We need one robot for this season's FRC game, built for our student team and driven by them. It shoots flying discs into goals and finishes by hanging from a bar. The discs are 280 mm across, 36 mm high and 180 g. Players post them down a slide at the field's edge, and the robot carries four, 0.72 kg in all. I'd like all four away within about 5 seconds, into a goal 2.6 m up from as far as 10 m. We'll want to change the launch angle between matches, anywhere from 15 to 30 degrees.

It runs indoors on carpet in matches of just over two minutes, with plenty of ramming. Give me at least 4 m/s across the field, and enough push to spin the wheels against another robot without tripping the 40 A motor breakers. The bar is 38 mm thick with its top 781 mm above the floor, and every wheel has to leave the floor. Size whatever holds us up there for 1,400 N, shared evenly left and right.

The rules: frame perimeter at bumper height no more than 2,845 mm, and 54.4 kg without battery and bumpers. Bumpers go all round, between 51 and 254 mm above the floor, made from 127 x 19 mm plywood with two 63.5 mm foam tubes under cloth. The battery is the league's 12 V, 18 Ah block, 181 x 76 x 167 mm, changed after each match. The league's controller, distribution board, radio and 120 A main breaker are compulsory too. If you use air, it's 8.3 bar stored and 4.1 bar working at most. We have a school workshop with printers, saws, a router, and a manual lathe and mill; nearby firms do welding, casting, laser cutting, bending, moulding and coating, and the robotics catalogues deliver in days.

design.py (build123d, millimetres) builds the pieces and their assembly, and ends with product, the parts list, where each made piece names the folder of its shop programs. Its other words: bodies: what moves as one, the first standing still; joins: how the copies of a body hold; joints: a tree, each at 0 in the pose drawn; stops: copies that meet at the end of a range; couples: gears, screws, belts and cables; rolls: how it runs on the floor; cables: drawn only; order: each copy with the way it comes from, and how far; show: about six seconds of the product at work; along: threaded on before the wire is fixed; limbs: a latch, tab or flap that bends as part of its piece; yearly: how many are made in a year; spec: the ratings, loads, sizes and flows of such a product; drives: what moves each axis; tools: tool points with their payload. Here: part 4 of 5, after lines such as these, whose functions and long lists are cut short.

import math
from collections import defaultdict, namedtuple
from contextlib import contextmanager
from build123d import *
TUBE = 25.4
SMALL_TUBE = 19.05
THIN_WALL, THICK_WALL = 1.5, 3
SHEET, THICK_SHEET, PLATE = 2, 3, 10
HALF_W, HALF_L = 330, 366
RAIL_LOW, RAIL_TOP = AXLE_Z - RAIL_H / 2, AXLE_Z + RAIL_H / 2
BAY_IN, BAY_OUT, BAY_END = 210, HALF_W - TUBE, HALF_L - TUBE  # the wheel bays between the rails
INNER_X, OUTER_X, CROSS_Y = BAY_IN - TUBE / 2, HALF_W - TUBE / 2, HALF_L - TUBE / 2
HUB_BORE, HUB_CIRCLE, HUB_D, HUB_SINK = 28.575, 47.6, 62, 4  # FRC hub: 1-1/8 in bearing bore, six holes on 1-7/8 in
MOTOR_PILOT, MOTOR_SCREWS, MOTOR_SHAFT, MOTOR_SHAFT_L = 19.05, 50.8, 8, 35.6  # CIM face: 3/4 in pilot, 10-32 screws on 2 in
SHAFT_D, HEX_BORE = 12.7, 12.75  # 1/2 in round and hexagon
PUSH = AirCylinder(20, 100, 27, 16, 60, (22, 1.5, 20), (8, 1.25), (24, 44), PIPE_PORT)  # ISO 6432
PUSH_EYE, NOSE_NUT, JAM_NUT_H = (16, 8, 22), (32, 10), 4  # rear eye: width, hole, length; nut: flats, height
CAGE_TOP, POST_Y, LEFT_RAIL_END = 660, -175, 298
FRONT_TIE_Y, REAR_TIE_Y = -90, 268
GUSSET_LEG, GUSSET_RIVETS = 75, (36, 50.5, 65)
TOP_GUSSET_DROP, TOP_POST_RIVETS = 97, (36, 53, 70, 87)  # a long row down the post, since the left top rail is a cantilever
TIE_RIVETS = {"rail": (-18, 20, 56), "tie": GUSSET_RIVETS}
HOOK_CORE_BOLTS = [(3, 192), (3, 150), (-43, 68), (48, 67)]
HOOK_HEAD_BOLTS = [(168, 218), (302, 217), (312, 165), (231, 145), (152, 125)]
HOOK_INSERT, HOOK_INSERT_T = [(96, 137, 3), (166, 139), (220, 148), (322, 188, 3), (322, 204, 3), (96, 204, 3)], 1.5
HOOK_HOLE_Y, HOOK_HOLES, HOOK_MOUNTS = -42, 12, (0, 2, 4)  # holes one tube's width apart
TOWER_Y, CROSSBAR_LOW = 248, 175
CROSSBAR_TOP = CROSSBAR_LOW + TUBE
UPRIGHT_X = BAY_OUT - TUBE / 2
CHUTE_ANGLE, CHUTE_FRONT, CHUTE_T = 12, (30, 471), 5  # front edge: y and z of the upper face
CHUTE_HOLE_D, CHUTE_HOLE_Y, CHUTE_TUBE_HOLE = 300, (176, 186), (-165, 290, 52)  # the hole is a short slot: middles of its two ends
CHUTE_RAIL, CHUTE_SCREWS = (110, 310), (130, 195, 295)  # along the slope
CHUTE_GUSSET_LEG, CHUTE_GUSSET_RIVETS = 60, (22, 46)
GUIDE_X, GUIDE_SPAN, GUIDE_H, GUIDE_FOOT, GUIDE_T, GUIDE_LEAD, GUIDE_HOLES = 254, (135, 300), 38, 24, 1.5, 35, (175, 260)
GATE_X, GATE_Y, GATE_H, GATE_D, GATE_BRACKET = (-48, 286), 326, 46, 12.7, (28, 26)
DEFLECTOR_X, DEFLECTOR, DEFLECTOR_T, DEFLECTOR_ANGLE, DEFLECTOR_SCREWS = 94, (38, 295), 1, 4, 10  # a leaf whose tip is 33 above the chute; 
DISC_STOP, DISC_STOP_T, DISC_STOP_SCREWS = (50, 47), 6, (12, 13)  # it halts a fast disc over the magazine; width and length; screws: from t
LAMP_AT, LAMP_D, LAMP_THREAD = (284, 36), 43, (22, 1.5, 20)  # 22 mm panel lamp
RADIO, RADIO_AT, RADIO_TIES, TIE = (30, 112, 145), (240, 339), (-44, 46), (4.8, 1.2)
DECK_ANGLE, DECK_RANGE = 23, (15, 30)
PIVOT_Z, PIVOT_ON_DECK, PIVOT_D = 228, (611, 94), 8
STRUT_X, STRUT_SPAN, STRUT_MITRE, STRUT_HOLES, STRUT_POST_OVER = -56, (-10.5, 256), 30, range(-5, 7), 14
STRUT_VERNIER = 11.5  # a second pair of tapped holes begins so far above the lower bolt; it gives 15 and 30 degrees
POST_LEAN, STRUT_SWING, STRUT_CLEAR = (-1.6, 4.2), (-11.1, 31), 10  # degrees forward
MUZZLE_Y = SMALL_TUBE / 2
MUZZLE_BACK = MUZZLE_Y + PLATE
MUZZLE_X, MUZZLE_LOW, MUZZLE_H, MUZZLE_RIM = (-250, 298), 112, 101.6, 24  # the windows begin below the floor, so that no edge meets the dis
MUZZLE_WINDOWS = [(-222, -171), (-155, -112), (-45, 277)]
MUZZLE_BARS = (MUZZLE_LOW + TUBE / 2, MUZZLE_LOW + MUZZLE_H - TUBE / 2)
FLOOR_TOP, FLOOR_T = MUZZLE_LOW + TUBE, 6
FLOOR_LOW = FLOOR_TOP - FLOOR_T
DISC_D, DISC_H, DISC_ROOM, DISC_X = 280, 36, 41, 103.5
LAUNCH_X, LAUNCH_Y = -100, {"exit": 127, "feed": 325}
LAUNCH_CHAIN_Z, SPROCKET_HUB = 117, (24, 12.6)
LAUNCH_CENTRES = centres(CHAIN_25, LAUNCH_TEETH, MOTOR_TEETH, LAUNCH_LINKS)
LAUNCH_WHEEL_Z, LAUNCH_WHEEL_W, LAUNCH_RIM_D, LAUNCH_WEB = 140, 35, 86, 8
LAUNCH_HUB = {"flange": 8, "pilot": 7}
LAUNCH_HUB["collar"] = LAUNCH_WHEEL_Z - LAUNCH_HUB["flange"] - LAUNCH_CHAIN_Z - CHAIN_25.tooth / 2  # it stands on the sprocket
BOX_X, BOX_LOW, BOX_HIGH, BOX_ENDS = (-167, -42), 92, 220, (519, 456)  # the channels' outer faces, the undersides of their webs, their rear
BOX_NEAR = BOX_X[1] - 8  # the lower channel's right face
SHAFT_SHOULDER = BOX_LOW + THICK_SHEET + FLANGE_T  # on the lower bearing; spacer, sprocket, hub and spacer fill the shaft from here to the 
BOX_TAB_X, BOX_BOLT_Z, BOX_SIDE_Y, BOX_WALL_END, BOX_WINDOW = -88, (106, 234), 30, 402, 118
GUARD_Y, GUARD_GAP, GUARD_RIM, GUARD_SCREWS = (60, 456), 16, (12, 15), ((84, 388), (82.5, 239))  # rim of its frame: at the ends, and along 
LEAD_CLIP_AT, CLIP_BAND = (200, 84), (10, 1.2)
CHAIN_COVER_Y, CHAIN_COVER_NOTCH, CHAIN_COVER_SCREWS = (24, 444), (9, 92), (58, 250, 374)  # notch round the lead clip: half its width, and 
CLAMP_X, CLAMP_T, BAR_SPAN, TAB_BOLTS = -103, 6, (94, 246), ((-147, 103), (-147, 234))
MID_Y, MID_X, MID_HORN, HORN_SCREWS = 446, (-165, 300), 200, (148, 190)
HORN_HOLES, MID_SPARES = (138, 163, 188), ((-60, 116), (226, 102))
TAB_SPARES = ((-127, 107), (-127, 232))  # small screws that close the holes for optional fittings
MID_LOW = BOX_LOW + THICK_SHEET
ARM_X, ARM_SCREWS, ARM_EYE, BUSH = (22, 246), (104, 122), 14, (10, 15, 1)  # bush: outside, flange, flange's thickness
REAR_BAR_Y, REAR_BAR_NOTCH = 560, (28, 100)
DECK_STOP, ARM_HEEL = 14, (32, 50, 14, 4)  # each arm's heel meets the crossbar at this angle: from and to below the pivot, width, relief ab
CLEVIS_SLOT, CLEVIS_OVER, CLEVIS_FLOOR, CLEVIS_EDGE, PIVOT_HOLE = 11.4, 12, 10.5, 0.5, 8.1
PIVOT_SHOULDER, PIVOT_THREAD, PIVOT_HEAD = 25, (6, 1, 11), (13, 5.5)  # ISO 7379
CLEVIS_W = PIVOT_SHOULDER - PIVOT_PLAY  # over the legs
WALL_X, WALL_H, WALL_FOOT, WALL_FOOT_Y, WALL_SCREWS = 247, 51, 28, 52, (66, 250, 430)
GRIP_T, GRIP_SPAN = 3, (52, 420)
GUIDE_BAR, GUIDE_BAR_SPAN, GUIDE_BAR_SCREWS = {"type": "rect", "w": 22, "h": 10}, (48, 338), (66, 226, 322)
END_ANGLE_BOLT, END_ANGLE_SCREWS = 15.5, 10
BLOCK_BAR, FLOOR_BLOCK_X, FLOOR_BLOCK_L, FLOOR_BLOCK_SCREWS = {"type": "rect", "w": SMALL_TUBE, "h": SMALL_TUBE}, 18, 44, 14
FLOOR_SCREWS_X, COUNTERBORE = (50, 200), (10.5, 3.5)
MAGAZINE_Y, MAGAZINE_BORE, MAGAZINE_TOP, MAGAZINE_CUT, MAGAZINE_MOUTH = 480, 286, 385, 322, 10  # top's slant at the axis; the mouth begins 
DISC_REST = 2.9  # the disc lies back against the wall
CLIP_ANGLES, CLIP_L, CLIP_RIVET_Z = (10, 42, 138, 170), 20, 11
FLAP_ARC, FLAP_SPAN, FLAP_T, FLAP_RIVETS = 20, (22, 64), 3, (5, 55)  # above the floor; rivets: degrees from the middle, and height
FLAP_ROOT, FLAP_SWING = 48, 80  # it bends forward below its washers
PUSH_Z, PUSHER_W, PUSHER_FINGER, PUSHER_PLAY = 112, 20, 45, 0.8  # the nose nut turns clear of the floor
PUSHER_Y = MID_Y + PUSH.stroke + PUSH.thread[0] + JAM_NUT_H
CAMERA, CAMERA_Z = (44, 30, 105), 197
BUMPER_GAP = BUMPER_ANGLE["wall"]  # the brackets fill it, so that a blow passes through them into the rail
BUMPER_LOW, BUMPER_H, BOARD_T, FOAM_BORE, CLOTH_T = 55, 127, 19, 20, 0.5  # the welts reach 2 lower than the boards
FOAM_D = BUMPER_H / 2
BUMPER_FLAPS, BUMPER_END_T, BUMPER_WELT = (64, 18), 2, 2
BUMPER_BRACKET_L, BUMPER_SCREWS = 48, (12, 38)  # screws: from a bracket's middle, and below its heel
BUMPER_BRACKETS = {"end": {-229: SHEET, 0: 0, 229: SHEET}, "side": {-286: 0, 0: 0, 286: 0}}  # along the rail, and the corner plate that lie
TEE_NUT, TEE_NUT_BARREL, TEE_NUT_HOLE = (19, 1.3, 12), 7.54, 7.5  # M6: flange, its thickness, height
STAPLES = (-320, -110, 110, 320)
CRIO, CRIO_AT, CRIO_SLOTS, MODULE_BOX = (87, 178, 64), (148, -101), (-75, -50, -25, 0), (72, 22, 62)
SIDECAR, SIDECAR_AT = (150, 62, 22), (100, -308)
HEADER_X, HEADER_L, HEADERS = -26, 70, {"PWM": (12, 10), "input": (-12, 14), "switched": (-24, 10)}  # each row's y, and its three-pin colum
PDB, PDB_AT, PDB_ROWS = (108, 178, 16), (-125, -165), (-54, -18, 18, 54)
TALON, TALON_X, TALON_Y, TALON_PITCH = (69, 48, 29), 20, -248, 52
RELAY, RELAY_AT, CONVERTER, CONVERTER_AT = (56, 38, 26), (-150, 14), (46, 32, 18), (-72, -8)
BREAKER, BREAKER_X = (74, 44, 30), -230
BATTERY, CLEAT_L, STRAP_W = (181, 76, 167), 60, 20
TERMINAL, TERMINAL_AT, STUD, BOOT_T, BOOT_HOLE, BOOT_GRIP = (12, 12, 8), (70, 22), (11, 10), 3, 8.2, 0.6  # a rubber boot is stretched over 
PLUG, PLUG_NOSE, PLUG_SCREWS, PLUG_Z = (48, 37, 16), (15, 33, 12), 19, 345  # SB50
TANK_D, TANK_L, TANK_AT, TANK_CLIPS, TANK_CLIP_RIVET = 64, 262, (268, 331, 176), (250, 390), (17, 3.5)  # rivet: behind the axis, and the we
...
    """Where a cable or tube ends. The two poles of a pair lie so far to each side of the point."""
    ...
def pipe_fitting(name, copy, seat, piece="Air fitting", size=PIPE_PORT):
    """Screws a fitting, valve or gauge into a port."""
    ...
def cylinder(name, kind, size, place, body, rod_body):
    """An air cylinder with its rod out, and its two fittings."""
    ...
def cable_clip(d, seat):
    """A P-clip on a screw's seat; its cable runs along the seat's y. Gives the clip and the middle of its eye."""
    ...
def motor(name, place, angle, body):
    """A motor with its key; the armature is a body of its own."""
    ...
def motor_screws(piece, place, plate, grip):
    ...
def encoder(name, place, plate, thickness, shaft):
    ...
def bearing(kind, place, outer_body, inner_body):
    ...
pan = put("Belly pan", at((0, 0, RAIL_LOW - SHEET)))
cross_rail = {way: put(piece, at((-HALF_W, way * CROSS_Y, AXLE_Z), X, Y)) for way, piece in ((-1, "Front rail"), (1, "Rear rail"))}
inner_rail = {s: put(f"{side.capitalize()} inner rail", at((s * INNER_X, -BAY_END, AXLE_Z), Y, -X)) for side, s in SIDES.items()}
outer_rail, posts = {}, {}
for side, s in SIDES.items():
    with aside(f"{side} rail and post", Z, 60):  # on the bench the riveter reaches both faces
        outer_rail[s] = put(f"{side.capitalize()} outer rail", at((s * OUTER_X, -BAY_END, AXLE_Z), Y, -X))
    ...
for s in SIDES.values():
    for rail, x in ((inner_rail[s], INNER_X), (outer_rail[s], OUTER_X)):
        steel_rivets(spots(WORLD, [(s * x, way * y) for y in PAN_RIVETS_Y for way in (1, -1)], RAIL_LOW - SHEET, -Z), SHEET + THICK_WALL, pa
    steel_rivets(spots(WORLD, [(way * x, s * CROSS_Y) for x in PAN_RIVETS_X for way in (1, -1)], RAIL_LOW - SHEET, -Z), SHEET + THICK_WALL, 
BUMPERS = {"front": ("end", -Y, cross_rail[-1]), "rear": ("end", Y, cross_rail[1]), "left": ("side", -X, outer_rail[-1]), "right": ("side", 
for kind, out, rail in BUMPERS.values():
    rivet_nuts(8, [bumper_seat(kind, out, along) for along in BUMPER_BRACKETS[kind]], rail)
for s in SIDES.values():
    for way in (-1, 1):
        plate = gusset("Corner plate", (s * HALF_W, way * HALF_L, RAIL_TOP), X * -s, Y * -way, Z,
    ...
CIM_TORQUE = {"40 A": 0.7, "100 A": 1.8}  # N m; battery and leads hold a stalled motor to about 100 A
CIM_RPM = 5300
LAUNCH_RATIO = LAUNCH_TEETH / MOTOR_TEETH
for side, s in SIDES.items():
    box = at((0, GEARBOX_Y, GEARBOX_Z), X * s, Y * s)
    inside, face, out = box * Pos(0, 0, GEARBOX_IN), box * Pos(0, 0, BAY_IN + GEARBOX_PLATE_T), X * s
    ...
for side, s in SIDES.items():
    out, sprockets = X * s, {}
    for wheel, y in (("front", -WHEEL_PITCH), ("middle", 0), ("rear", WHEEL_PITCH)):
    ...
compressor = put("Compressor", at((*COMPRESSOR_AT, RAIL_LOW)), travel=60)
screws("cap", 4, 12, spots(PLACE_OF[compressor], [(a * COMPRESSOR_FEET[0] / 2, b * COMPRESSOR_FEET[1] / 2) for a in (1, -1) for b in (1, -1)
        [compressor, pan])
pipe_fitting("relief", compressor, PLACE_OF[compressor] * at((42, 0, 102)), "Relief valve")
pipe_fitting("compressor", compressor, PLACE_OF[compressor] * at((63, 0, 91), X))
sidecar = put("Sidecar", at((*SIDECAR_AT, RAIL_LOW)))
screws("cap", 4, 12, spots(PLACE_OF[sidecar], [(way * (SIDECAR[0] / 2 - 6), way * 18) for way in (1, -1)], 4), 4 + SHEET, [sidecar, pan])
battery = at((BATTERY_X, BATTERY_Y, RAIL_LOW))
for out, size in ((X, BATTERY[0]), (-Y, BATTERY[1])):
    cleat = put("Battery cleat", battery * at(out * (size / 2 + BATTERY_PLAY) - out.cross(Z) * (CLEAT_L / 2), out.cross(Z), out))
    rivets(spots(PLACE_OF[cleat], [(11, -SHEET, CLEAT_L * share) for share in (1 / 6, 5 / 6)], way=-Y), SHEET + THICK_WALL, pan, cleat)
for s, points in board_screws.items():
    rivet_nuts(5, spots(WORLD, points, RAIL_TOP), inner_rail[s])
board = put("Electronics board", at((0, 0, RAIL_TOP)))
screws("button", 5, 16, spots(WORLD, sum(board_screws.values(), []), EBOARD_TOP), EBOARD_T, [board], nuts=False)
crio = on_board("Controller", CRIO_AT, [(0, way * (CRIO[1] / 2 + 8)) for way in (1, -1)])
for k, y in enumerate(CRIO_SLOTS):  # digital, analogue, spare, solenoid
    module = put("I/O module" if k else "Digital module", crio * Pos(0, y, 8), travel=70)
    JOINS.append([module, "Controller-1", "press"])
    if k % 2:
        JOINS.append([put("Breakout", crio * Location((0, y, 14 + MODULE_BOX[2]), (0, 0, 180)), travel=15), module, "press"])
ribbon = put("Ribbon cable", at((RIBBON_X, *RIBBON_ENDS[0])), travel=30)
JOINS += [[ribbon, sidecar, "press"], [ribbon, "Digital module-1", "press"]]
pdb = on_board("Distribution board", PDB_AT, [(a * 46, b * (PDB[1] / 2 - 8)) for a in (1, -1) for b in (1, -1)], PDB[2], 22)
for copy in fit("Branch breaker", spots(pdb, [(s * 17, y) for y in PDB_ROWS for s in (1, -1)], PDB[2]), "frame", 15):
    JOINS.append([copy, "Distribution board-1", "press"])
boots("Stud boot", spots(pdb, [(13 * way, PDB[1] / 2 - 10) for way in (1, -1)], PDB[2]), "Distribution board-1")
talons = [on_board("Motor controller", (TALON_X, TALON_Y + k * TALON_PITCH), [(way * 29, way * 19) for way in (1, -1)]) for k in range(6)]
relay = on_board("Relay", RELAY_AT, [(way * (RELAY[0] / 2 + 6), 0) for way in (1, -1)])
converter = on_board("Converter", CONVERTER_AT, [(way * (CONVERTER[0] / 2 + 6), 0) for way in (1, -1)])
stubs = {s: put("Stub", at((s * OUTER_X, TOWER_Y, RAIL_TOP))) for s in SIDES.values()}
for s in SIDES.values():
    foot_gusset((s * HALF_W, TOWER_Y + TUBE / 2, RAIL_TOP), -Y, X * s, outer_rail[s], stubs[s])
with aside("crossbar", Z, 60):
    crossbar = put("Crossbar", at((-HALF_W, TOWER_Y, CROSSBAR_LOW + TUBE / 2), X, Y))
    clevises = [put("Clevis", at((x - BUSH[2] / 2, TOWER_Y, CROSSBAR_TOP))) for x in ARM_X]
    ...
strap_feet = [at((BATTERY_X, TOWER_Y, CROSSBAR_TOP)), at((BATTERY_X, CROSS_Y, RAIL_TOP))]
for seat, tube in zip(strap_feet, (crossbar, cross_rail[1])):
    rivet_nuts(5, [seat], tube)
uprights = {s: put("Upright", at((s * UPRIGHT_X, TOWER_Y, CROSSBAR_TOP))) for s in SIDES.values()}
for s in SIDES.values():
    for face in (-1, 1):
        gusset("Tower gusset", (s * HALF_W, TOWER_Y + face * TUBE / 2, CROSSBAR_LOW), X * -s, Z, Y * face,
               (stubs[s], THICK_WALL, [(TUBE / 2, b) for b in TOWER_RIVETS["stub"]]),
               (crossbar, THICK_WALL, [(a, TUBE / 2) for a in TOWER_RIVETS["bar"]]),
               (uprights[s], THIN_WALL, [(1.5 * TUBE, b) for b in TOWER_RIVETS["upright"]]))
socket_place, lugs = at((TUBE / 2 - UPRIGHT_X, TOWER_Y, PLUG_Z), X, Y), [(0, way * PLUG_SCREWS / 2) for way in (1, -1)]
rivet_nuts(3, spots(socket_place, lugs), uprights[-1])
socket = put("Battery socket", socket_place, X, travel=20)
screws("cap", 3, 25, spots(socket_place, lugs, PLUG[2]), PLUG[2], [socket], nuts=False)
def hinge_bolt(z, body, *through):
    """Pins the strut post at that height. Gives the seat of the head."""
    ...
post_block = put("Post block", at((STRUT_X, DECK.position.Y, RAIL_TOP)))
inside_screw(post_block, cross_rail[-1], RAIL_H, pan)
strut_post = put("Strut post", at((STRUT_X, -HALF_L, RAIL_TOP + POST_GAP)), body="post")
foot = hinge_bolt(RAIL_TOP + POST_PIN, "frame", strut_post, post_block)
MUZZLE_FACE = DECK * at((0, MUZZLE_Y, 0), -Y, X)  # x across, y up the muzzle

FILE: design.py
with aside("deck", DECK_Z, 120, lift=45):
    lower = put("Lower channel", DECK * Pos(LAUNCH_X, MUZZLE_BACK, BOX_LOW), body="deck")
    middle = put("Middle frame", DECK * at((0, MID_Y + PLATE, MID_LOW), -Y, X), DECK_Z, "deck")
    screws("cap", 5, 12, spots(DECK, [(x, MID_Y + PLATE / 2) for x in (LAUNCH_X - 40, LAUNCH_X + 28)], BOX_LOW, -Z), THICK_SHEET, [lower], middle)
    horn = put("Horn angle", DECK * at((MID_X[1], MID_Y + PLATE, MID_HORN), -Z, -X), DECK_Y, "deck", 10)
    screws("button", 4, 20, spots(DECK, [(MID_X[1] - 11, MID_Y, z) for z in HORN_SCREWS], way=-Y), PLATE + THICK_WALL, [middle, horn])
    hole([horn], spots(DECK, [(MID_X[1], MID_Y + PLATE + 11, z) for z in HORN_HOLES], way=X), CLEARANCE[4], THICK_WALL + 0.5)
    screws("button", 5, 12, spots(DECK, [(x, MID_Y, z) for x, z in MID_SPARES], way=-Y), 0, [], middle, PLATE)
    hole([middle], [DECK * at((DISC_X, MID_Y, PUSH_Z), -Y)], PUSH.nose[0] + 0.3, PLATE + 0.5)
    push = cylinder("push", "Push", PUSH, DECK * at((DISC_X, MID_Y, PUSH_Z), Y, -X), "deck", "pusher")
    put("Nose nut", DECK * at((DISC_X, MID_Y + PLATE, PUSH_Z), Y, X), DECK_Y, "deck", PUSH.stroke + PUSH.thread[1])
    put("Jam nut", DECK * at((DISC_X, PUSHER_Y - JAM_NUT_H, PUSH_Z), Y, X), DECK_Y, "pusher", 22)
    pusher = put("Pusher", DECK * at((DISC_X - PUSHER_W / 2, PUSHER_Y, PUSH_Z), X, Y), DECK_Y, "pusher", 22)
    hole([pusher], [DECK * at((DISC_X, PUSHER_Y, PUSH_Z), -Y)], PUSH.rod[0], PUSH.thread[1] - PUSH.thread[0], -0.5, PUSH.rod[1], blind=True)
    rear_bar = lay("Rear bar", DECK * at((ARM_X[0] + PLATE / 2, REAR_BAR_Y + PLATE, MID_LOW - 6), -Y, X), "deck")
    arms = []
    for x in ARM_X:
        arms.append(arm := put("Pivot arm", DECK * at((x - PLATE / 2, MID_Y + PLATE, MID_LOW), X, Y), DECK_Y, "deck", 10))
        eye = DECK * at((x - PLATE / 2, *PIVOT_ON_DECK), X)
        hole([arm], [eye * Rot(180, 0, 0)], BUSH[0], PLATE + 0.5)
        JOINS.append([put("Pivot bush", eye, -X, "deck", 13), arm, "press"])
        screws("cap", 5, 20, spots(DECK, [(x, MID_Y, ARM_SCREWS[0])], way=-Y), PLATE, [middle], arm)
        screws("hex", 5, 25, spots(DECK, [(x, MID_Y, ARM_SCREWS[1])], way=-Y), PLATE, [middle], arm, washer="Washer M5")
    step([rear_bar], -DECK_Z, 45)
    for arm, x, way in zip(arms, ARM_X, (-1, 1)):
        screws("cap", 5, 20, spots(DECK, [(x + way * PLATE / 2, REAR_BAR_Y + PLATE / 2, z) for z in ARM_SCREWS], way=X * way), PLATE, [arm], rear_bar)
    floor = put("Floor", DECK * Pos(0, 0, FLOOR_LOW), DECK_Z, "deck", 36)
    for under, y in ((middle, MID_Y), (rear_bar, REAR_BAR_Y)):
        sunk_screws([(x, y + PLATE / 2) for x in FLOOR_SCREWS_X], floor, under)
    for which, y in LAUNCH_Y.items():
        name, rotor, axis = f"{which} wheel", f"{which} motor", DECK * Pos(LAUNCH_X, y, 0)
        seat = axis * Pos(0, LAUNCH_CENTRES, BOX_LOW)
        with aside(rotor, -DECK_Z, MOTOR_SHAFT_L + 3):
            parts, turn = motor(rotor, seat, LAUNCH_MOTOR_ANGLE + 90, "deck")
        motor_screws("Motor bolt", seat, lower, THICK_SHEET)  # a spanner reaches these under the sprocket
        large = put("Motor sprocket", turn * Pos(0, 0, LAUNCH_CHAIN_Z - BOX_LOW), DECK_Z, rotor, 30)
        set_screw(large, PLACE_OF[large] * at((0, MOTOR_SHAFT / 2 + 8, -7.5), Y), 8)
        outer, inner = step(bearing("Launch", axis * Pos(0, 0, MID_LOW), "deck", name), DECK_Z, 10)
        with aside(f"{which} spindle", DECK_Z, 20):
            shaft = put("Launch shaft", axis * Pos(0, 0, SHAFT_SHOULDER), body=name)
            put("Lower shaft spacer", axis * Pos(0, 0, SHAFT_SHOULDER), -DECK_Z, name, 25)
            small = put("Launch sprocket", axis * Pos(0, 0, LAUNCH_CHAIN_Z), DECK_Z, name, 130)
            set_screw(small, PLACE_OF[small] * at((0, SHAFT_D / 2 + 5, -7.5), Y), 5)
            hub = put("Launch hub", axis * Pos(0, 0, LAUNCH_WHEEL_Z), DECK_Z, name, 115)
            set_screw(hub, PLACE_OF[hub] * at((0, SHAFT_D / 2 + 5, -LAUNCH_HUB["flange"] - LAUNCH_HUB["collar"] / 2), Y), 5)
        JOINS += [[outer, lower, "press"], [inner, shaft, "glue"]]  # retaining compound, of the grade that can be taken apart
        encoder(f"{which} encoder", axis * at((0, 0, BOX_LOW), -Z, X if which == "exit" else -X), lower, THICK_SHEET, shaft)
        chain = wind("Launch chain", axis * Location((0, 0, LAUNCH_CHAIN_Z), (0, 0, 90)), "deck")  # endless: it goes on over the bare hub, before the wheel
        step([lay(piece, PLACE_OF[hub], name) for piece in ("Launch wheel", "Launch tyre")], DECK_Z, 92)
        screws("cap", 5, 16, spots(PLACE_OF[hub], [tuple(polar(HUB_CIRCLE / 2, a))[:2] for a in (0, 120, 240)], LAUNCH_WEB), LAUNCH_WEB, [], hub,
                LAUNCH_HUB["flange"])
        put("Upper shaft spacer", PLACE_OF[hub] * Pos(0, 0, LAUNCH_HUB["pilot"]), DECK_Z, name, 85)
        joint(name, "hinge", "deck", PLACE_OF[hub])
        joint(rotor, "hinge", "deck", seat)
        COUPLES.append({"follows": rotor, "drive": name, "between": [large, small], "belt": chain})
        DRIVES.append({"joint": name, "by": [parts[0], parts[3]], "rated": round(0.95 * CIM_TORQUE["40 A"] * LAUNCH_RATIO, 2),
                "peak": round(0.95 * CIM_TORQUE["100 A"] * LAUNCH_RATIO, 2), "speed": round(6 * CIM_RPM / LAUNCH_RATIO)})
    guide_z = FLOOR_TOP + DISC_ROOM + GUIDE_BAR["h"] / 2
    with aside("wheel cover", DECK_Z, 100):
        upper = put("Upper channel", DECK * Pos(LAUNCH_X, MUZZLE_BACK, BOX_HIGH), body="deck")
        for which, y in LAUNCH_Y.items():
            outer, _ = step(bearing("Hexagon", DECK * Location((LAUNCH_X, y, BOX_HIGH), (180, 0, 0)), "deck", f"{which} wheel"), -DECK_Z, 10)
            JOINS.append([outer, upper, "press"])  # the shaft only slides in, so that the cover lifts off with its bearings for a change of tyres
        guide = put("Top guide", DECK * at((BOX_X[1] + GUIDE_BAR["w"] / 2, GUIDE_BAR_SPAN[0], guide_z), Y, -X), X, "deck", 10)
        screws("button", 4, 12, spots(DECK, [(BOX_X[1] - THICK_SHEET, y) for y in GUIDE_BAR_SCREWS], guide_z, -X), THICK_SHEET, [upper], guide)
    screws("cap", 5, 12, spots(DECK, [(MID_X[0] + x, MID_Y + PLATE / 2) for x in (13, 35)], BOX_HIGH + THICK_SHEET), THICK_SHEET, [upper], middle)
    side = DECK * at((BOX_X[0], 0, 0), -X, -Z)  # x down the deck's side, y toward the muzzle
    guard_seats = [side * Pos(-z, -y) for y in GUARD_SCREWS[0] for z in GUARD_SCREWS[1]]
    rim = put("Guard frame", DECK * at((BOX_X[0] - GUARD_GAP, 0, 0), X, Y), -X, "deck", 15)
    guard = put("Wheel guard", DECK * at((BOX_X[0] - GUARD_GAP - THICK_SHEET, 0, 0), X, Y), -X, "deck", 10)
    *plain, clipped = [guard_seats[k] * Pos(0, 0, GUARD_GAP + THICK_SHEET) for k in (0, 1, 3, 2)]
    for seat, channel in zip(plain, (lower, upper, upper)):
        screws("button", 4, 30, [seat], GUARD_GAP + 2 * THICK_SHEET, [guard, rim, channel])
    clip, camera_eye = cable_clip(8, clipped)
    screws("button", 4, 30, [clipped * Pos(0, 0, 2 * CLIP_BAND[1])], GUARD_GAP + 2 * THICK_SHEET + 2 * CLIP_BAND[1], [clip, guard, rim, lower])
    clipped = DECK * at((BOX_NEAR, *LEAD_CLIP_AT), X, Z)
    clip, encoder_eye = cable_clip(5, clipped)
    screws("button", 4, 12, [clipped * Pos(0, 0, 2 * CLIP_BAND[1])], THICK_SHEET + 2 * CLIP_BAND[1], [clip, lower])
    with aside("muzzle", -DECK_Y, 20):
        muzzle = put("Muzzle", DECK * at((0, MUZZLE_BACK, MUZZLE_LOW), -Y, X), body="deck")
        clamp = put("Clamp bar", DECK * Pos(CLAMP_X, MUZZLE_Y - CLAMP_T / 2, BAR_SPAN[0]), -DECK_Y, "deck", 10)
        screws("countersunk", 5, 16, spots(DECK, [(CLAMP_X, MUZZLE_BACK, z) for z in (MUZZLE_LOW + 36, MUZZLE_LOW + MUZZLE_H - 20)], way=Y), PLATE, [muzzle],
                clamp, CLAMP_T)
        end_angle = put("End angle", DECK * at((WALL_X + THICK_SHEET, MUZZLE_BACK, MUZZLE_LOW), Z, X), DECK_Y, "deck", 10)
        camera_angle = put("Camera angle", DECK * at((MUZZLE_WINDOWS[0][0], MUZZLE_BACK, MUZZLE_LOW + MUZZLE_H), -Z, -X), DECK_Y, "deck", 10)
        for angle, x in ((end_angle, WALL_X + THICK_SHEET + END_ANGLE_BOLT), (camera_angle, MUZZLE_WINDOWS[0][0] - END_ANGLE_BOLT)):
            screws("hex", 6, 25, spots(MUZZLE_FACE, [(x, z) for z in MUZZLE_BARS]), PLATE + THICK_WALL, [muzzle, angle], washer="Washer M6")
        hole([muzzle], spots(MUZZLE_FACE, [(FLOOR_BLOCK_X, MUZZLE_BARS[1])]), CLEARANCE[4], PLATE + 0.5)
        floor_block = put("Floor block", DECK * at((FLOOR_BLOCK_X - FLOOR_BLOCK_L / 2, MUZZLE_BACK + SMALL_TUBE / 2, FLOOR_LOW - SMALL_TUBE / 2), X, Y), DECK_Y,
                "deck", 10)
        screws("hex", 6, 25, spots(MUZZLE_FACE, [(FLOOR_BLOCK_X, MUZZLE_BARS[0])]), PLATE, [muzzle], floor_block, SMALL_TUBE, washer="Washer M6")
    step([lay("Clamp spacer", seat, "deck") for seat in spots(MUZZLE_FACE, [(CLAMP_X, z) for z in BOX_BOLT_Z], -PLATE)], X, 25)
    for z, tab_bolt, spare, channel in zip(BOX_BOLT_Z, TAB_BOLTS, TAB_SPARES, (lower, upper)):
        screws("hex", 6, 30, spots(MUZZLE_FACE, [(CLAMP_X, z)], CLAMP_T), CLAMP_T + PLATE + THICK_SHEET, [clamp, channel], washer="Washer M6")
        screws("hex", 6, 16, spots(MUZZLE_FACE, [tab_bolt], -PLATE), THICK_SHEET, [channel], washer="Washer M6")  # a spare, kept in the tab's second hole
        screws("button", 4, 12, spots(MUZZLE_FACE, [spare], -PLATE), THICK_SHEET, [channel])
    sunk_screws([(FLOOR_BLOCK_X + way * FLOOR_BLOCK_SCREWS, MUZZLE_BACK + SMALL_TUBE / 2) for way in (1, -1)], floor, floor_block)
    steer([chain_cover := lay("Chain cover", DECK * at((BOX_NEAR, 0, 0), X, Y), "deck")], X * 15, -DECK_Z * 160)  # off the flange, then down past the motors
    screws("button", 4, 12, spots(DECK, [(BOX_NEAR + THICK_SHEET, y, LEAD_CLIP_AT[1]) for y in CHAIN_COVER_SCREWS], way=X), 2 * THICK_SHEET, [chain_cover, lower])
    wall = put("Wall", DECK * Pos(WALL_X, 0, FLOOR_TOP), -X, "deck", 30)
    screws("cap", 5, 16, spots(DECK, [(WALL_X + 18, y) for y in WALL_SCREWS], FLOOR_TOP + THICK_SHEET), THICK_SHEET + FLOOR_T, [wall, floor])
    angle_screws = [(MUZZLE_BACK + END_ANGLE_BOLT, MUZZLE_LOW + MUZZLE_H / 2 + way * END_ANGLE_SCREWS) for way in (1, -1)]
    screws("button", 5, 12, spots(DECK, [(WALL_X, *p) for p in angle_screws], way=-X), THICK_SHEET + THICK_WALL, [wall, end_angle])
    JOINS.append([put("Grip strip", DECK * at((WALL_X - GRIP_T, GRIP_SPAN[0], FLOOR_TOP + 1.5), X, Y), -X, "deck", 10), wall, "glue"])  # contact adhesive on the coat
    guide = put("Top guide", DECK * at((WALL_X - GUIDE_BAR["w"] / 2, GUIDE_BAR_SPAN[0], guide_z), Y, X), -X, "deck", 10)
    screws("button", 4, 12, spots(DECK, [(WALL_X + THICK_SHEET, y) for y in GUIDE_BAR_SCREWS], guide_z, X), THICK_SHEET, [wall], guide)
    camera = put("Camera", DECK * Pos(MUZZLE_WINDOWS[0][0] + CAMERA[0] / 2, MUZZLE_BACK + 6.5 + CAMERA[1] / 2, CAMERA_Z), DECK_Z, "deck", 90)
    screws("button", 5, 12, spots(DECK, [(MUZZLE_WINDOWS[0][0] - THICK_WALL, *p) for p in angle_screws], way=-X), THICK_WALL, [camera_angle], camera)
    centre = DECK * Pos(DISC_X, MAGAZINE_Y, FLOOR_TOP)
    disc = put("Disc", DECK * Pos(DISC_X, MAGAZINE_Y + DISC_REST, FLOOR_TOP), DECK_Z, "disc", 60)
    with aside("magazine", DECK_Z, 110):
        magazine = put("Magazine", centre, body="deck")
        flap = put("Disc flap", centre, -DECK_Y, "deck", 10)
        for a in (-90 - FLAP_RIVETS[0], -90 + FLAP_RIVETS[0]):
            seat, grip = centre * Rot(0, 0, a) * at((MAGAZINE_BORE / 2, 0, FLAP_RIVETS[1]), -X), SHEET + FLAP_T
            washer, = fit("Washer M4", [seat * Location((0, 0, -grip), (180, 0, 0))], "deck", 10)
            flush_rivet(seat, grip + WASHERS["Washer M4"][2], magazine, flap, washer)
        clips = []
        for a in CLIP_ANGLES:
            radial = centre * Rot(0, 0, a)
            clips.append((put("Magazine clip", radial * at((MAGAZINE_BORE / 2 + SHEET, CLIP_L / 2, 0), -Y, X), radial.x_axis.direction, "deck", 10), radial))
            flush_rivet(radial * at((MAGAZINE_BORE / 2, 0, CLIP_RIVET_Z), -X), SHEET + THICK_WALL, magazine, clips[-1][0])
    for clip, radial in clips:
        screws("button", 4, 16, spots(radial, [(MAGAZINE_BORE / 2 + SHEET + 12, 0)], THICK_WALL), THICK_WALL + FLOOR_T, [clip, floor])
for clevis in clevises:
    seat = PLACE_OF[clevis] * at((-CLEVIS_W / 2, 0, PIVOT_Z - CROSSBAR_TOP), -X)
    hole([clevis], [seat], PIVOT_HOLE, CLEVIS_W + 0.5)
    fit("Pivot screw", [seat], "frame", PIVOT_SHOULDER + PIVOT_THREAD[2] + 2)
    fit("Washer M6", [seat * Location((0, 0, -PIVOT_SHOULDER), (180, 0, 0))], "frame", PIVOT_THREAD[2])
    locknuts(6, [seat], PIVOT_SHOULDER + WASHERS["Washer M6"][2], "frame", PIVOT_THREAD[2])

# To set the angle: take both strut bolts out, move the deck, lay the strut on the muzzle and bolt it through another pair of holes.
strut = put("Strut", DECK * Pos(STRUT_X, 0, 0), DECK_Z, "strut", 40)
knee = hinge_bolt(DECK.position.Z, "post", strut_post, strut)
hole([strut], spots(MUZZLE_FACE, [(STRUT_X, MUZZLE_BARS[0] + k * SMALL_TUBE) for k in STRUT_HOLES], SMALL_TUBE), CLEARANCE[6], SMALL_TUBE + 0.5)
hole([muzzle], spots(MUZZLE_FACE, [(STRUT_X, MUZZLE_BARS[0] + STRUT_VERNIER + k * SMALL_TUBE) for k in (0, 1)]), 6, PLATE + 0.5, -0.5, PITCH[6], thread_end=PLATE)
UNBOLTED = {}
for level, z in zip(("lower", "upper"), MUZZLE_BARS):
    name, seat = f"{level} strut bolt", MUZZLE_FACE * Pos(STRUT_X, z, SMALL_TUBE)
    strut_bolt = screws("cap", 6, 30, [seat], SMALL_TUBE, [], muzzle, PLATE, "Spring washer", name)[0]
    UNBOLTED[name] = 110 * 360
    joint(name, "screw", "deck", seat, pitch=PITCH[6], range=[0, UNBOLTED[name]], comes_out=True)
SWUNG, STEEP = {**UNBOLTED, "strut": STRUT_CLEAR}, {**UNBOLTED, "deck": DECK_RANGE[1] - DECK_ANGLE, "post": POST_LEAN[1]}
joint("post", "hinge", "frame", foot, range=list(POST_LEAN), after=SWUNG, holds_by=[strut, muzzle])
joint("strut", "hinge", "post", knee, range=list(STRUT_SWING), after=STEEP, holds_by=[strut, muzzle])
joint("deck", "hinge", "frame", at((DISC_X, TOWER_Y, PIVOT_Z), -X), range=[DECK_STOP - DECK_ANGLE, DECK_RANGE[1] - DECK_ANGLE], after=SWUNG, holds_by=[strut_bolt, muzzle])
joint("pusher", "slide", "deck", DECK * at((DISC_X, MID_Y, PUSH_Z), -Y), range=[0, PUSH.stroke])
joint("disc", "slide", "deck", centre, -DECK_Y, range=[0, MAGAZINE_Y + DISC_D], loose=True,
        after={"flap": FLAP_SWING})
DRIVES.append({"joint": "pusher", "by": push, "rated": 100, "peak": 108, "speed": 500})  # it feeds as the rod goes in, at 4.1 bar

# ---------------------------------------------------------------- 7. chute with its valves, gate and lamp
chute_rails = {s: put("Chute rail", CHUTE * at((s * UPRIGHT_X, CHUTE_RAIL[0], -CHUTE_T - TUBE / 2), Y, -X)) for s in SIDES.values()}
for s in SIDES.values():
    gusset("Chute gusset", (s * BAY_OUT, TOWER_Y, UPRIGHT_TOP), Y, Z, X * s,
           (uprights[s], THIN_WALL, [(0, -b) for b in CHUTE_GUSSET_RIVETS]),
           (chute_rails[s], THIN_WALL, [polar(a, CHUTE_ANGLE) + polar(TUBE / 2, CHUTE_ANGLE + 90) for a in CHUTE_GUSSET_RIVETS]))
    rivet_nuts(4, spots(CHUTE, [(s * UPRIGHT_X, y) for y in CHUTE_SCREWS], -CHUTE_T), chute_rails[s])
chute = put("Chute", CHUTE * Pos(0, 0, -CHUTE_T))
screws("button", 4, 16, spots(CHUTE, [(s * UPRIGHT_X, y) for s in SIDES.values() for y in CHUTE_SCREWS]), CHUTE_T, [chute], nuts=False)
wind("Grommet", CHUTE * Pos(*CHUTE_TUBE_HOLE[:2], 0), how="opened")  # it is folded into its hole
guide = put("Chute guide", CHUTE * Pos(GUIDE_X, GUIDE_SPAN[0], 0), CHUTE_Z)
rivets(spots(CHUTE, [(GUIDE_X + 15, y) for y in (GUIDE_SPAN[0] + 15, sum(GUIDE_SPAN) / 2, GUIDE_SPAN[1] - 15)], GUIDE_T), GUIDE_T + CHUTE_T, guide, chute)
hole([guide], spots(CHUTE, [(GUIDE_X, y, GUIDE_H / 2) for y in GUIDE_HOLES], way=-X), CLEARANCE[4], GUIDE_T + 0.5)
disc_stop = put("Disc stop", CHUTE * Pos(DISC_X, 0, 0), CHUTE_Z, travel=10)
screws("button", 4, 20, spots(PLACE_OF[disc_stop], [(way * DISC_STOP_SCREWS[0], DISC_STOP_SCREWS[1]) for way in (1, -1)], DISC_STOP_T), DISC_STOP_T + CHUTE_T, [disc_stop, chute])
brackets = [put("Gate bracket", CHUTE * Pos(x, GATE_Y, 0), CHUTE_Z) for x in (GATE_X[0] + GUIDE_T, GATE_X[1])]
for bracket in brackets:
    rivets(spots(PLACE_OF[bracket], [(-16, y) for y in (-7, 7)], GUIDE_T), GUIDE_T + CHUTE_T, bracket, chute)
gate = CHUTE * Location((0, GATE_Y, GATE_H), (DEFLECTOR_ANGLE, 0, 0))
rod = put("Gate rod", gate * at((GATE_X[0] + GUIDE_T, 0, 0), X, Y), CHUTE_Z, travel=25)
for bracket, x, way in zip(brackets, GATE_X, (-1, 1)):
    screws("button", 5, 12, [gate * at((x, 0, 0), X * way)], GUIDE_T, [bracket], rod)
deflector = put("Deflector", gate * Pos(DEFLECTOR_X, 0, GATE_D / 2), CHUTE_Z, travel=20)
tapping_screws(spots(PLACE_OF[deflector], [(way * DEFLECTOR_SCREWS, 0) for way in (1, -1)], DEFLECTOR_T), DEFLECTOR_T, deflector, rod, blind=True)
lamp = CHUTE * Pos(*LAMP_AT, 0)
hole([chute], [lamp], LAMP_THREAD[0] + 0.5, CHUTE_T + 0.5)
JOINS.append([*step([lay("Lamp base", lamp), lay("Lamp dome", lamp * Pos(0, 0, 24))], CHUTE_Z, 42), "press"])
put("Lamp nut", lamp * Location((0, 0, -CHUTE_T), (180, 0, 0)), -CHUTE_Z, travel=35)


def on_chute(piece, where, points, coils=()):
    place = CHUTE * Pos(*where, 0)
    copy = step([lay(piece, place), *(lay("Valve coil", place * Pos(coil)) for coil in coils)], CHUTE_Z, 30)[0]
    screws("button", 4, 12, spots(PLACE_OF[copy], points, -CHUTE_T, -Z), CHUTE_T, [chute], copy)
    return copy, PLACE_OF[copy]


manifold, place = on_chute("Air manifold", MANIFOLD_AT, [(-20, 0), (20, 0)])
for name, piece, x in (("storage gauge", "Gauge", -40), ("pressure switch", "Pressure switch", 0), ("vent", "Vent valve", 38)):
    pipe_fitting(name, manifold, place * at((x, 0, MANIFOLD[2]), Z, X), piece)
pipe_fitting("manifold in", manifold, place * at((25, MANIFOLD[1] / 2, GALLERY[1]), Y))
pipe_fitting("manifold out", manifold, place * at((-25, MANIFOLD[1] / 2, GALLERY[1]), Y))
regulator, place = on_chute("Regulator", REGULATOR_AT, [(-10, 0), (10, 0)])
pipe_fitting("working gauge", regulator, place * at((0, -REGULATOR[1] / 2, 26), -Y), "Gauge")
pipe_fitting("regulator in", regulator, place * at((-REGULATOR[0] / 2, 0, 26), -X))
pipe_fitting("regulator out", regulator, place * at((REGULATOR[0] / 2, 0, 26), X))
valves, place = on_chute("Valve block", VALVES_AT, [(-16, 0), (16, 0)], [(x, 16 - VALVES[1] / 2, VALVES[2]) for x in (-16, 16)])
pipe_fitting("valves in", valves, place * at((-VALVES[0] / 2, 10, VALVES[2] / 2), -X))
for name, x, y in (("push nose", 16, 2), ("push tail", 16, 34), ("left shift nose", -23, 2), ("right shift nose", -9, 12), ("left shift tail", -23, 26),
        ("right shift tail", -9, 38)):
    pipe_fitting("to " + name, valves, place * at((x, y, VALVES[2])))

# ---------------------------------------------------------------- 8. cage, tank, radio, hooks
with aside("rear post", Y, 90, lift=5):
    rear_post = put("Rear post", at((OUTER_X, CROSS_Y, RAIL_TOP + SHEET)))
    rest = put("Tank rest", at((BAY_OUT, HALF_L, TANK_AT[2]), -Y, -X), -X, travel=10)
    steel_rivets([at((BAY_OUT - THICK_WALL, CROSS_Y, TANK_AT[2] - SMALL_TUBE), -X)], 2 * THICK_WALL, rest, rear_post)
    tank_clips = []
    for z in TANK_CLIPS:
        tank_clips.append(clip := put("Tank clip", at((*TANK_AT[:2], z)), -X, travel=10))
        seat = at((BAY_OUT - TANK_CLIP_RIVET[1], TANK_AT[1] + TANK_CLIP_RIVET[0], z), -X)
        hole([clip], [seat], 2.25 * RIVET_D, 0, -12)
        rivets([seat], TANK_CLIP_RIVET[1] + THICK_WALL, clip, rear_post)
    tank = put("Air tank", at(TANK_AT), travel=TANK_L)  # later it snaps out of the clips sideways
    pipe_fitting("tank top", tank, at(TANK_AT) * at((0, 0, TANK_L + 8)))
    elbow = pipe_fitting("tank bottom", tank, at(TANK_AT) * at((0, 0, -8), -Z, -X), "Air elbow")  # it leads the tube away from the rear wheel
    port("tank bottom", PLACE_OF[elbow], ELBOW_MOUTH, X)
    JOINS += [[clip, tank, "clamp"] for clip in tank_clips]
foot_gusset((HALF_W, HALF_L, RAIL_TOP), -X, Y, cross_rail[1], rear_post)
top_rails = {s: put(f"{side.capitalize()} top rail", at((s * OUTER_X, POST_Y, CAGE_TOP - TUBE / 2), Y, -X)) for side, s in SIDES.items()}
for s, post, y, way in ((-1, posts[-1], POST_Y, 1), (1, posts[1], POST_Y, 1), (1, rear_post, HALF_L, -1)):
    for x, face in ((HALF_W, 1), (BAY_OUT, -1)):
        gusset("Top gusset", (s * x, y, CAGE_TOP), Y * way, -Z, X * s * face,
               (post, THICK_WALL, [(TUBE / 2, b) for b in TOP_POST_RIVETS]), (top_rails[s], THICK_WALL, [(a, TUBE / 2) for a in (TUBE / 2, *GUSSET_RIVETS)]))
front_tie = put("Front tie", at((-BAY_OUT, FRONT_TIE_Y, CAGE_TOP - SMALL_TUBE / 2), X, Y), travel=30)
rear_tie = put("Rear tie", at((-BAY_OUT, REAR_TIE_Y, CAGE_TOP - TUBE / 2), X, Y), travel=30)
front, rear = (front_tie, THIN_WALL, FRONT_TIE_Y), (rear_tie, THICK_WALL, REAR_TIE_Y)
for s, (tie, wall, y), way, face in ((-1, front, -1, 1), (1, front, -1, 1), (1, rear, 1, 1), (-1, rear, -1, 1), (-1, rear, -1, -1)):
    gusset("Tie gusset", (s * HALF_W, y, CAGE_TOP - TUBE * (face < 0)), X * -s, Y * way, Z * face,
           (top_rails[s], THICK_WALL, [(TUBE / 2, b) for b in TIE_RIVETS["rail"]]), (tie, wall, [(a, 0) for a in TIE_RIVETS["tie"]]))

radio = at((BAY_OUT + RADIO[0] / 2, *RADIO_AT))
radio_case, _ = step([lay("Radio", radio), lay("Radio panels", radio)], X, 30)
for z in RADIO_TIES:
    tie = wind("Radio tie", radio * Pos(0, 0, z), how="tied")
    JOINS += [[tie, radio_case, "tie"], [tie, uprights[1], "tie"]]

for s in SIDES.values():
    hook = at((s * OUTER_X - TUBE / 2, 0, CAGE_TOP), X, Y)
    bolts = hook * Pos(0, 0, TUBE + THICK_SHEET)
    with aside(f"{'left' if s < 0 else 'right'} hook", Z, 30):
        near = put("Hook plate", hook * Pos(0, 0, TUBE))
        if s > 0:
            JOINS.append([put("Hook insert", hook * Pos(0, 0, TUBE - HOOK_INSERT_T), -X, travel=10), near, "glue"])
        core = put("Hook core", hook, -X, travel=10)
        fit("Hook spacer", spots(hook, HOOK_HEAD_BOLTS, TUBE, -Z), "frame", 10)
        far = put("Hook plate", hook * Pos(0, 0, -THICK_SHEET), -X, travel=10)
        screws("hex", 5, 40, spots(bolts, HOOK_CORE_BOLTS + HOOK_HEAD_BOLTS), TUBE + 2 * THICK_SHEET, [near, far, core])
    row = spots(bolts, [(HOOK_HOLE_Y + k * TUBE, -TUBE / 2) for k in range(HOOK_HOLES)])
    hole([top_rails[s]], row, CLEARANCE[5], TUBE + 2 * THICK_SHEET)
    screws("hex", 5, 40, [row[k] for k in HOOK_MOUNTS], TUBE + 2 * THICK_SHEET, [near, far])

# ---------------------------------------------------------------- 9. bumpers, then the battery, which is changed after each match
for name, (kind, out, _) in BUMPERS.items():
    back, title = bumper_back(kind, out), kind.capitalize()
    heels = {along: RAIL_TOP + under + BUMPER_GAP - BUMPER_LOW - BUMPER_H / 2 for along, under in BUMPER_BRACKETS[kind].items()}
    bolts = {along: [(heel - BUMPER_SCREWS[1], along + way * BUMPER_SCREWS[0]) for way in (1, -1)] for along, heel in heels.items()}
    with aside(f"{name} bumper", out, 60, lift=3):
        wood = put(f"{title} board", back * Pos(BOARD_T / 2, 0))
        seats = spots(back, [(BOARD_T, *p) for p in sum(bolts.values(), [])], way=X)
        hole([wood], seats, TEE_NUT_HOLE, BOARD_T + 0.5)
        JOINS.extend([tee_nut, wood, "press"] for tee_nut in fit("Tee nut", seats, "frame", 15))
        for way in (1, -1):
            put(f"{title} foam", back * Pos(BOARD_T + FOAM_D / 2, way * FOAM_D / 2), out, travel=10)
        cloth = wind(f"{title} cover", back)  # it is wrapped round once
        for way in (1, -1):
            end = back * at((0, 0, way * mitre_reach(kind, 0)), (-1, 0, way), (1, 0, way))
            JOINS.append([put("Bumper end", end, outward(end), travel=10), cloth, "sew"])
        fit("Staple", [back * at((-CLOTH_T, y, z), -X, Z) for y in (BUMPER_H / 2 - BUMPER_FLAPS[0] + 10, BUMPER_FLAPS[1] - BUMPER_H / 2 - 8) for z in STAPLES],
                "frame", 10)
        brackets = {along: put("Bumper bracket", back * at((0, heel, along - BUMPER_BRACKET_L / 2), Z, -X), -out, travel=10) for along, heel in heels.items()}
        for along, bracket in brackets.items():
            screws("countersunk", 6, 25, spots(back, [(-BUMPER_GAP, *p) for p in bolts[along]], way=-X), BUMPER_GAP, [bracket], nuts=False)
    for along, bracket in brackets.items():
        screws("button", 8, 20, [bumper_seat(kind, out, along, BUMPER_BRACKETS[kind][along] + BUMPER_GAP)], BUMPER_GAP, [bracket], nuts=False, travel=95)
steer([cell := lay("Battery", battery)], Z * 64, Y * 29, Z * 72, Y * 150)  # over the rear rail, then over the bumper
boots("Terminal boot", spots(battery, [(TERMINAL_AT[0] * way, TERMINAL_AT[1]) for way in (1, -1)], BATTERY[2]), cell)
JOINS.append([cell, pan, "rests"])  # between rails and cleats, and the strap's pad presses it down
with aside("battery strap", Y, 200, lift=86):
    strap = put("Battery strap", battery)
    JOINS.append([put("Battery pad", battery * Pos(0, 0, STRAP_TOP), -Z, travel=10), strap, "glue"])
screws("cap", 5, 12, [seat * Pos(0, 0, SHEET) for seat in strap_feet], SHEET, [strap], nuts=False, travel=130)
plug_place = socket_place * Pos(PLUG[0] / 2, 0, PLUG[2] / 2)
JOINS.append([put("Battery plug", plug_place, Y, travel=PLUG_NOSE[0] + 5), socket, "press"])  # its contacts hold it


# ================================================================ cables and air tubes
for pole, way in (("+", -1), ("-", 1)):
    port(f"battery {pole}", battery, (TERMINAL_AT[0] * way, TERMINAL_AT[1], BATTERY[2] + TERMINAL[2]))
    port(f"board {pole}", pdb, (13 * way, PDB[1] / 2 - 10, PDB[2] + STUD[1]))
    port(f"plug {pole}", plug_place, (PLUG[0] - PLUG_NOSE[0], 8 * way, 0), X)
    port(f"socket {pole}", socket_place, (-PLUG[0] / 2, 8 * way, PLUG[2] / 2), -X)
    port(f"breaker {pole}", breaker, (-14 * way, 12, BREAKER[2] + STUD[1]))
for k, (s, y) in enumerate((s, y) for s in (1, -1) for y in PDB_ROWS):
    port(f"branch {k}", pdb, (42 * s, y, PDB[2] + 20), poles=6)
port("branch 5 again", pdb, (-36, PDB_ROWS[1], PDB[2] + 20), poles=6)
for name, x in (("24 V", 26), ("12 V", 0), ("20 A", -26)):
    port(name, pdb, (x, 9 - PDB[1] / 2, PDB[2] + 12))
for k, talon in enumerate(talons):
    port(f"in {k}", talon, (6.5 - TALON[0] / 2, 0, 14), poles=7)
    port(f"out {k}", talon, (TALON[0] / 2 - 6.5, 0, 14), poles=7)
    port(f"PWM {k}", talon, (TALON[0] / 2 - 6.5, -19, 3))
SIDECAR_PINS = {**{f"PWM out {k}": ("PWM", k + 1) for k in range(len(talons))}, "relay output": ("switched", (1, 2)), "lamp output": ("switched", (9, 10)),
        "left A B": ("input", (1, 2)), "exit A B": ("input", (3, 4)), "feed A B": ("input", (5, 6)), "switch input": ("input", 8), "right A B": ("input", (13, 14))}
for name, (header, columns) in SIDECAR_PINS.items():
    y, count = HEADERS[header]
    pitch, (first, last) = HEADER_L / count, columns if isinstance(columns, tuple) else (columns, columns)
    x = HEADER_X - HEADER_L / 2 + pitch * (first + last - 1) / 2
    port(name, PLACE_OF[sidecar] * Location((x, y, SIDECAR[2]), (0, 0, 90 * (first != last))), (0, 0, 0), poles=pitch / 2)
for name, x, y in (("relay in", -20, 0), ("relay out", 20, 0), ("relay coil", 0, -10)):
    port(name, relay, (x, y, RELAY[2]), poles=7)
for name, x in (("converter in", -16), ("5 V radio", 16), ("5 V camera", 2)):
    port(name, converter, (x, 0, CONVERTER[2]), poles=5)
for k, name in enumerate(("left", "right")):
    port(f"{name} coil", PLACE_OF[f"Valve coil-{k + 1}"], (0, 0, 50))
    port(f"{name} solenoid", PLACE_OF["Breakout-2"], (9.5 + 18 * k, 0, 10))
port("solenoid supply", PLACE_OF["Breakout-2"], (-20, 0, 20))
port("battery monitor", PLACE_OF["Breakout-1"], (-20, 0, 20))
port("sidecar", PLACE_OF[sidecar], (50, 16, SIDECAR[2] - 8))
port("controller", crio, (24, 66, CRIO[2] + 8), poles=5)
port("controller Ethernet", crio, (-12, 36, CRIO[2] - 12))
port("compressor motor", PLACE_OF[compressor], (-50, -21, 32), -Y, 8)
port("radio", radio, (0, 1 - RADIO[1] / 2, -34), -Y)
port("radio Ethernet", radio, (0, 2 - RADIO[1] / 2, 2), -Y)
port("radio camera", radio, (0, 2 - RADIO[1] / 2, -52), -Y)
port("camera", PLACE_OF[camera], (-10, CAMERA[1] / 2, -40), Y, body="deck")
port("camera Ethernet", PLACE_OF[camera], (-10, CAMERA[1] / 2, -24), Y, body="deck")
for name, eye, x in (("camera clip", camera_eye, 2.7), ("Ethernet clip", camera_eye, -1.25), ("encoder clip", encoder_eye, 0)):
    PORTS[name] = ("deck", at((eye * Pos(x, 0, 0)).position, -DECK_Y), 0)
port("lamp", lamp, (0, 0, -LAMP_THREAD[2] - 18), -Z)
port("switch", PLACE_OF["Pressure switch-1"] * Rot(0, 0, 90), (0, 0, 57), poles=6)

PLUS, MINUS = "#e0242c plastic", "#161618 plastic"
MAIN_PLUS, MAIN_MINUS = (8, PLUS), (8, MINUS)  # 6 AWG, 13 mm2
POWER, SMALL_POWER = (4.2, PLUS, MINUS), (2.4, PLUS, MINUS)  # 10 AWG and 18 AWG
SIGNAL, ETHERNET, AIR = (2.6, MINUS), (5.5, "#f4f4ee plastic"), (6.35, "#1a55d0 plastic")
CHANNELS = (2.2, MINUS, MINUS)  # an encoder's two three-wire leads, A and B
CABLES = []


def cable(kind, start, end, *way):
    """A cable, or a red and a black one side by side, from port to port. Its way has clips, and points that are on the frame unless they name the deck."""
    d, *finishes = kind
    (first_body, first, first_poles), (last_body, last, last_poles) = PORTS[start], PORTS[end]
    clips = {k: outward(PORTS[p][1]) for k, p in enumerate(way, 1) if p in PORTS}
    way = [(*PORTS[p][1].position, PORTS[p][0]) if p in PORTS else p for p in way]
    line = [first.position, *(Vector(p[:3]) for p in way), last.position]
    ways = [outward(first), *(((b - a).normalized() + (c - b).normalized()).normalized() for a, b, c in zip(line, line[1:], line[2:])), -outward(last)]
    ways = [clips.get(k, along) for k, along in enumerate(ways)]
    across = [first.y_axis.direction]
    for along in ways[1:-1]:
        across.append((across[-1] - along * across[-1].dot(along)).normalized())
    offsets = [across[0] * first_poles, *(v * (0.55 * d) for v in across[1:]), last.y_axis.direction * math.copysign(last_poles, across[-1].dot(last.y_axis.direction))]
    bodies = [first_body, *((*p, "frame")[3] for p in way), last_body]
    for finish, side in zip(finishes, (1, -1) if len(finishes) == 2 else (0,)):
        CABLES.append({"d": d, "finish": finish, "through": [[body, numbers(p + v * side), numbers(along)] for body, p, v, along in zip(bodies, line, offsets, ways)]})


# battery and main breaker
cable(MAIN_PLUS, "battery +", "plug +", (-180, 340, 285), (-235, 356, 330))
cable(MAIN_PLUS, "socket +", "breaker +", (-246, 190, 334), (-208, 202, 320), (-208, 256, 288))
cable(MAIN_PLUS, "breaker -", "board +", (-230, 217, 284), (-204, 128, 264), (-192, 40, 227), (-160, -42, 189))
cable(MAIN_MINUS, "battery -", "plug -", (-58, 334, 285), (-148, 356, 330), (-235, 358, 351))
cable(MAIN_MINUS, "socket -", "board -", (-262, 160, 335), (-225, 100, 275), (-176, 20, 222), (-130, -44, 194))
# distribution board to the motor controllers, and these to the motors
cable(POWER, "branch 0", "in 0", (-46, -236, 174))
cable(POWER, "branch 1", "in 1", (-46, -192, 178))
cable(POWER, "branch 2", "in 2", (-44, -148, 174))
cable(POWER, "branch 3", "in 3", (-46, -102, 176))
cable(POWER, "branch 6", "in 4", (-140, -134, 184), (-48, -70, 182))
cable(POWER, "branch 7", "in 5", (-138, -102, 190), (-38, -20, 174))
cable(POWER, "out 0", "exit motor", (28, -260, 158), (-26, -296, 168), (-58, -332, 194), (-74, -330, 234), (-80, -282, 260), (-84, -204, 256, "deck"))
cable(POWER, "out 1", "feed motor", (36, -172, 170), (-8, -110, 192), (-66, -28, 178))
cable(POWER, "out 2", "left lower motor", (60, -112, 158), (64, -10, 154), (26, 74, 154), (-4, 132, 146))
cable(POWER, "out 3", "left upper motor", (44, -68, 166), (16, 12, 200), (-12, 108, 214))
cable(POWER, "out 4", "right upper motor", (38, -16, 168), (8, 62, 198))
cable(POWER, "out 5", "right lower motor", (36, 32, 150), (18, 82, 146))
# controller, sidecar, compressor, radio, camera, lamp
cable(SMALL_POWER, "24 V", "controller", (-66, -226, 190), (36, -152, 212), (142, -44, 216))
cable(SMALL_POWER, "branch 5", "solenoid supply", (-130, -174, 196), (18, -136, 214), (136, -108, 236))
cable(SMALL_POWER, "branch 5 again", "battery monitor", (-124, -184, 190), (18, -168, 204), (136, -154, 236))
cable(SMALL_POWER, "branch 4", "sidecar", (-150, -240, 174), (-56, -290, 148), (82, -292, 124), (132, -292, 100))
cable(POWER, "20 A", "relay in", (-168, -230, 166), (-198, -140, 164), (-180, -16, 168))
cable(POWER, "relay out", "compressor motor", (-136, 34, 150), (-116, 68, 136), (-52, 92, 122), (-10, 144, 100), (50, 225, 86))
cable(SMALL_POWER, "12 V", "converter in", (-124, -222, 170), (-122, -130, 176), (-98, -36, 164))
cable(SIGNAL, "5 V radio", "radio", (-30, 4, 162), (90, 22, 190), (200, 28, 226), (298, 84, 282))
cable(SIGNAL, "5 V camera", "camera", (-104, -34, 166), (-176, 20, 216), (-190, 76, 285, "deck"), "camera clip", (-196, -108, 400, "deck"), (-206, -196, 466, "deck"))
cable(ETHERNET, "controller Ethernet", "radio Ethernet", (156, -76, 216), (238, -90, 282), (280, -48, 302), (306, 36, 310), (318, 122, 332))
cable(ETHERNET, "radio camera", "camera Ethernet", (296, 128, 274), (220, 62, 250), (112, 14, 196), (92, -60, 150), (90, -220, 140), (20, -268, 150),
      (-70, -264, 154), (-116, -232, 178), (-112, -206, 206), (-56, -182, 230), (12, -158, 216), (16, -80, 184), (-100, -48, 160), (-182, 24, 206),
      (-194, 84, 274, "deck"), "Ethernet clip", (-198, -96, 404, "deck"), (-208, -180, 476, "deck"))
cable(SMALL_POWER, "lamp output", "lamp", (128, -330, 114), (194, -300, 130), (208, -160, 120), (218, -52, 136), (238, 4, 178), (272, 62, 264), (290, 72, 330),
      (294, 72, 370), (290, 74, 400))
# signals
cable(SIGNAL, "PWM out 0", "PWM 0", (32, -292, 128))
for k in range(1, len(talons)):
    x, y = 58 + 5 * k, TALON_Y + k * TALON_PITCH - 19
    cable(SIGNAL, f"PWM out {k}", f"PWM {k}", (x - 8 + 2 * k, -290, 108), (x, -266, 120), (x, -254, 121), (x, y - 26, 128), (56, y - 8, 136))
cable(SIGNAL, "relay output", "relay coil", (16, -318, 112), (-28, -268, 124), (-44, -160, 116), (-64, -66, 130), (-126, -18, 160))
cable(CHANNELS, "left A B", "left encoder", (18, -322, 118), (-120, -292, 126), (-198, -228, 120), (-206, -62, 118), (-208, 30, 172), (-219, 84, 200))
cable(CHANNELS, "right A B", "right encoder", (104, -306, 108), (100, -270, 120), (94, -186, 118), (102, -10, 116), (170, 8, 140), (214, 30, 184), (221, 84, 200))
cable(CHANNELS, "exit A B", "exit encoder", (40, -306, 130), (-22, -200, 150), (-98, -52, 168), (-100, -66, 244), (-66, -98, 326, "deck"), "encoder clip",
      (-46, -236, 402, "deck"), (-82, -250, 424, "deck"))
cable(CHANNELS, "feed A B", "feed encoder", (50, -300, 140), (-20, -180, 176), (-112, -40, 170), (-104, -60, 242), (-66, -70, 310, "deck"), (-62, -4, 304, "deck"))
cable(SMALL_POWER, "switch input", "switch", (32, -328, 124), (-130, -298, 128), (-200, -228, 124), (-210, -46, 138), (-198, 44, 234), (-196, 198, 296),
      (-178, 316, 422), (-176, 318, 542), (-194, 264, 618))
cable(SIGNAL, "left solenoid", "left coil", (114, -90, 224), (4, -8, 224), (-10, 112, 252), (-38, 198, 248), (-128, 286, 334), (-152, 322, 520),
      (-148, 264, 612), (-138, 174, 612))
cable(SIGNAL, "right solenoid", "right coil", (104, -92, 218), (10, -8, 220), (-8, 104, 248), (-34, 210, 252), (-114, 296, 340), (-158, 334, 518),
      (-130, 258, 616), (-108, 172, 612))
# air: compressor, tank, manifold, regulator, valves, cylinders
cable(AIR, "compressor", "tank bottom")
cable(AIR, "tank top", "manifold in", (240, 348, 504), (160, 362, 522), (40, 362, 520), (-90, 354, 488), (-160, 328, 498), (-174, 298, 534))
cable(AIR, "manifold out", "regulator in", (-254, 292, 556), (-298, 254, 592), (-310, 192, 566))
cable(AIR, "regulator out", "valves in", (-160, 148, 544), (-186, 132, 582), (-214, 174, 576), (-198, 200, 532))
cable(AIR, "to push nose", "push nose", (-100, 206, 596), (-144, 306, 602), (-158, 304, 518), (-112, 282, 350), (-32, 196, 254), (-6, 120, 268, "deck"), (22, 90, 295, "deck"))
cable(AIR, "to push tail", "push tail", (-116, 236, 592), (-146, 296, 572), (-150, 314, 514), (-94, 292, 334), (-24, 200, 246), (4, 82, 266, "deck"), (10, -24, 354, "deck"))
cable(AIR, "to left shift nose", "left shift nose", (-150, 202, 590), (-164, 276, 588), (-166, 300, 520), (-126, 272, 350), (-42, 190, 256), (-18, 100, 216),
      (-52, 62, 182), (-88, 74, 172))
cable(AIR, "to left shift tail", "left shift tail", (-152, 230, 588), (-174, 290, 566), (-178, 306, 510), (-134, 272, 346), (-42, 196, 246), (-8, 100, 226),
      (-40, 72, 198))
cable(AIR, "to right shift nose", "right shift nose", (-132, 216, 598), (-156, 286, 588), (-176, 314, 520), (-116, 278, 344), (-30, 216, 240), (2, 216, 172),
      (56, 216, 160), (96, 194, 170))
cable(AIR, "to right shift tail", "right shift tail", (-138, 242, 590), (-162, 298, 560), (-162, 314, 506), (-116, 288, 342), (-34, 222, 230), (-12, 206, 180),
      (26, 204, 162), (52, 184, 171))


# ================================================================ materials and finishes
EXTRUDED, SHEET_ALLOY = "aluminium 6061-T6", "aluminium 5052-H32"
BLUE, RED, BARE = "#1659b3 paint", "#dc3018 paint", "aluminium"
WHITE, BLACK, SMOKED, CLOTH = "#f2f0ea plastic", "#141416 plastic", "#4a3a30 clear", "#2446b4 fabric"
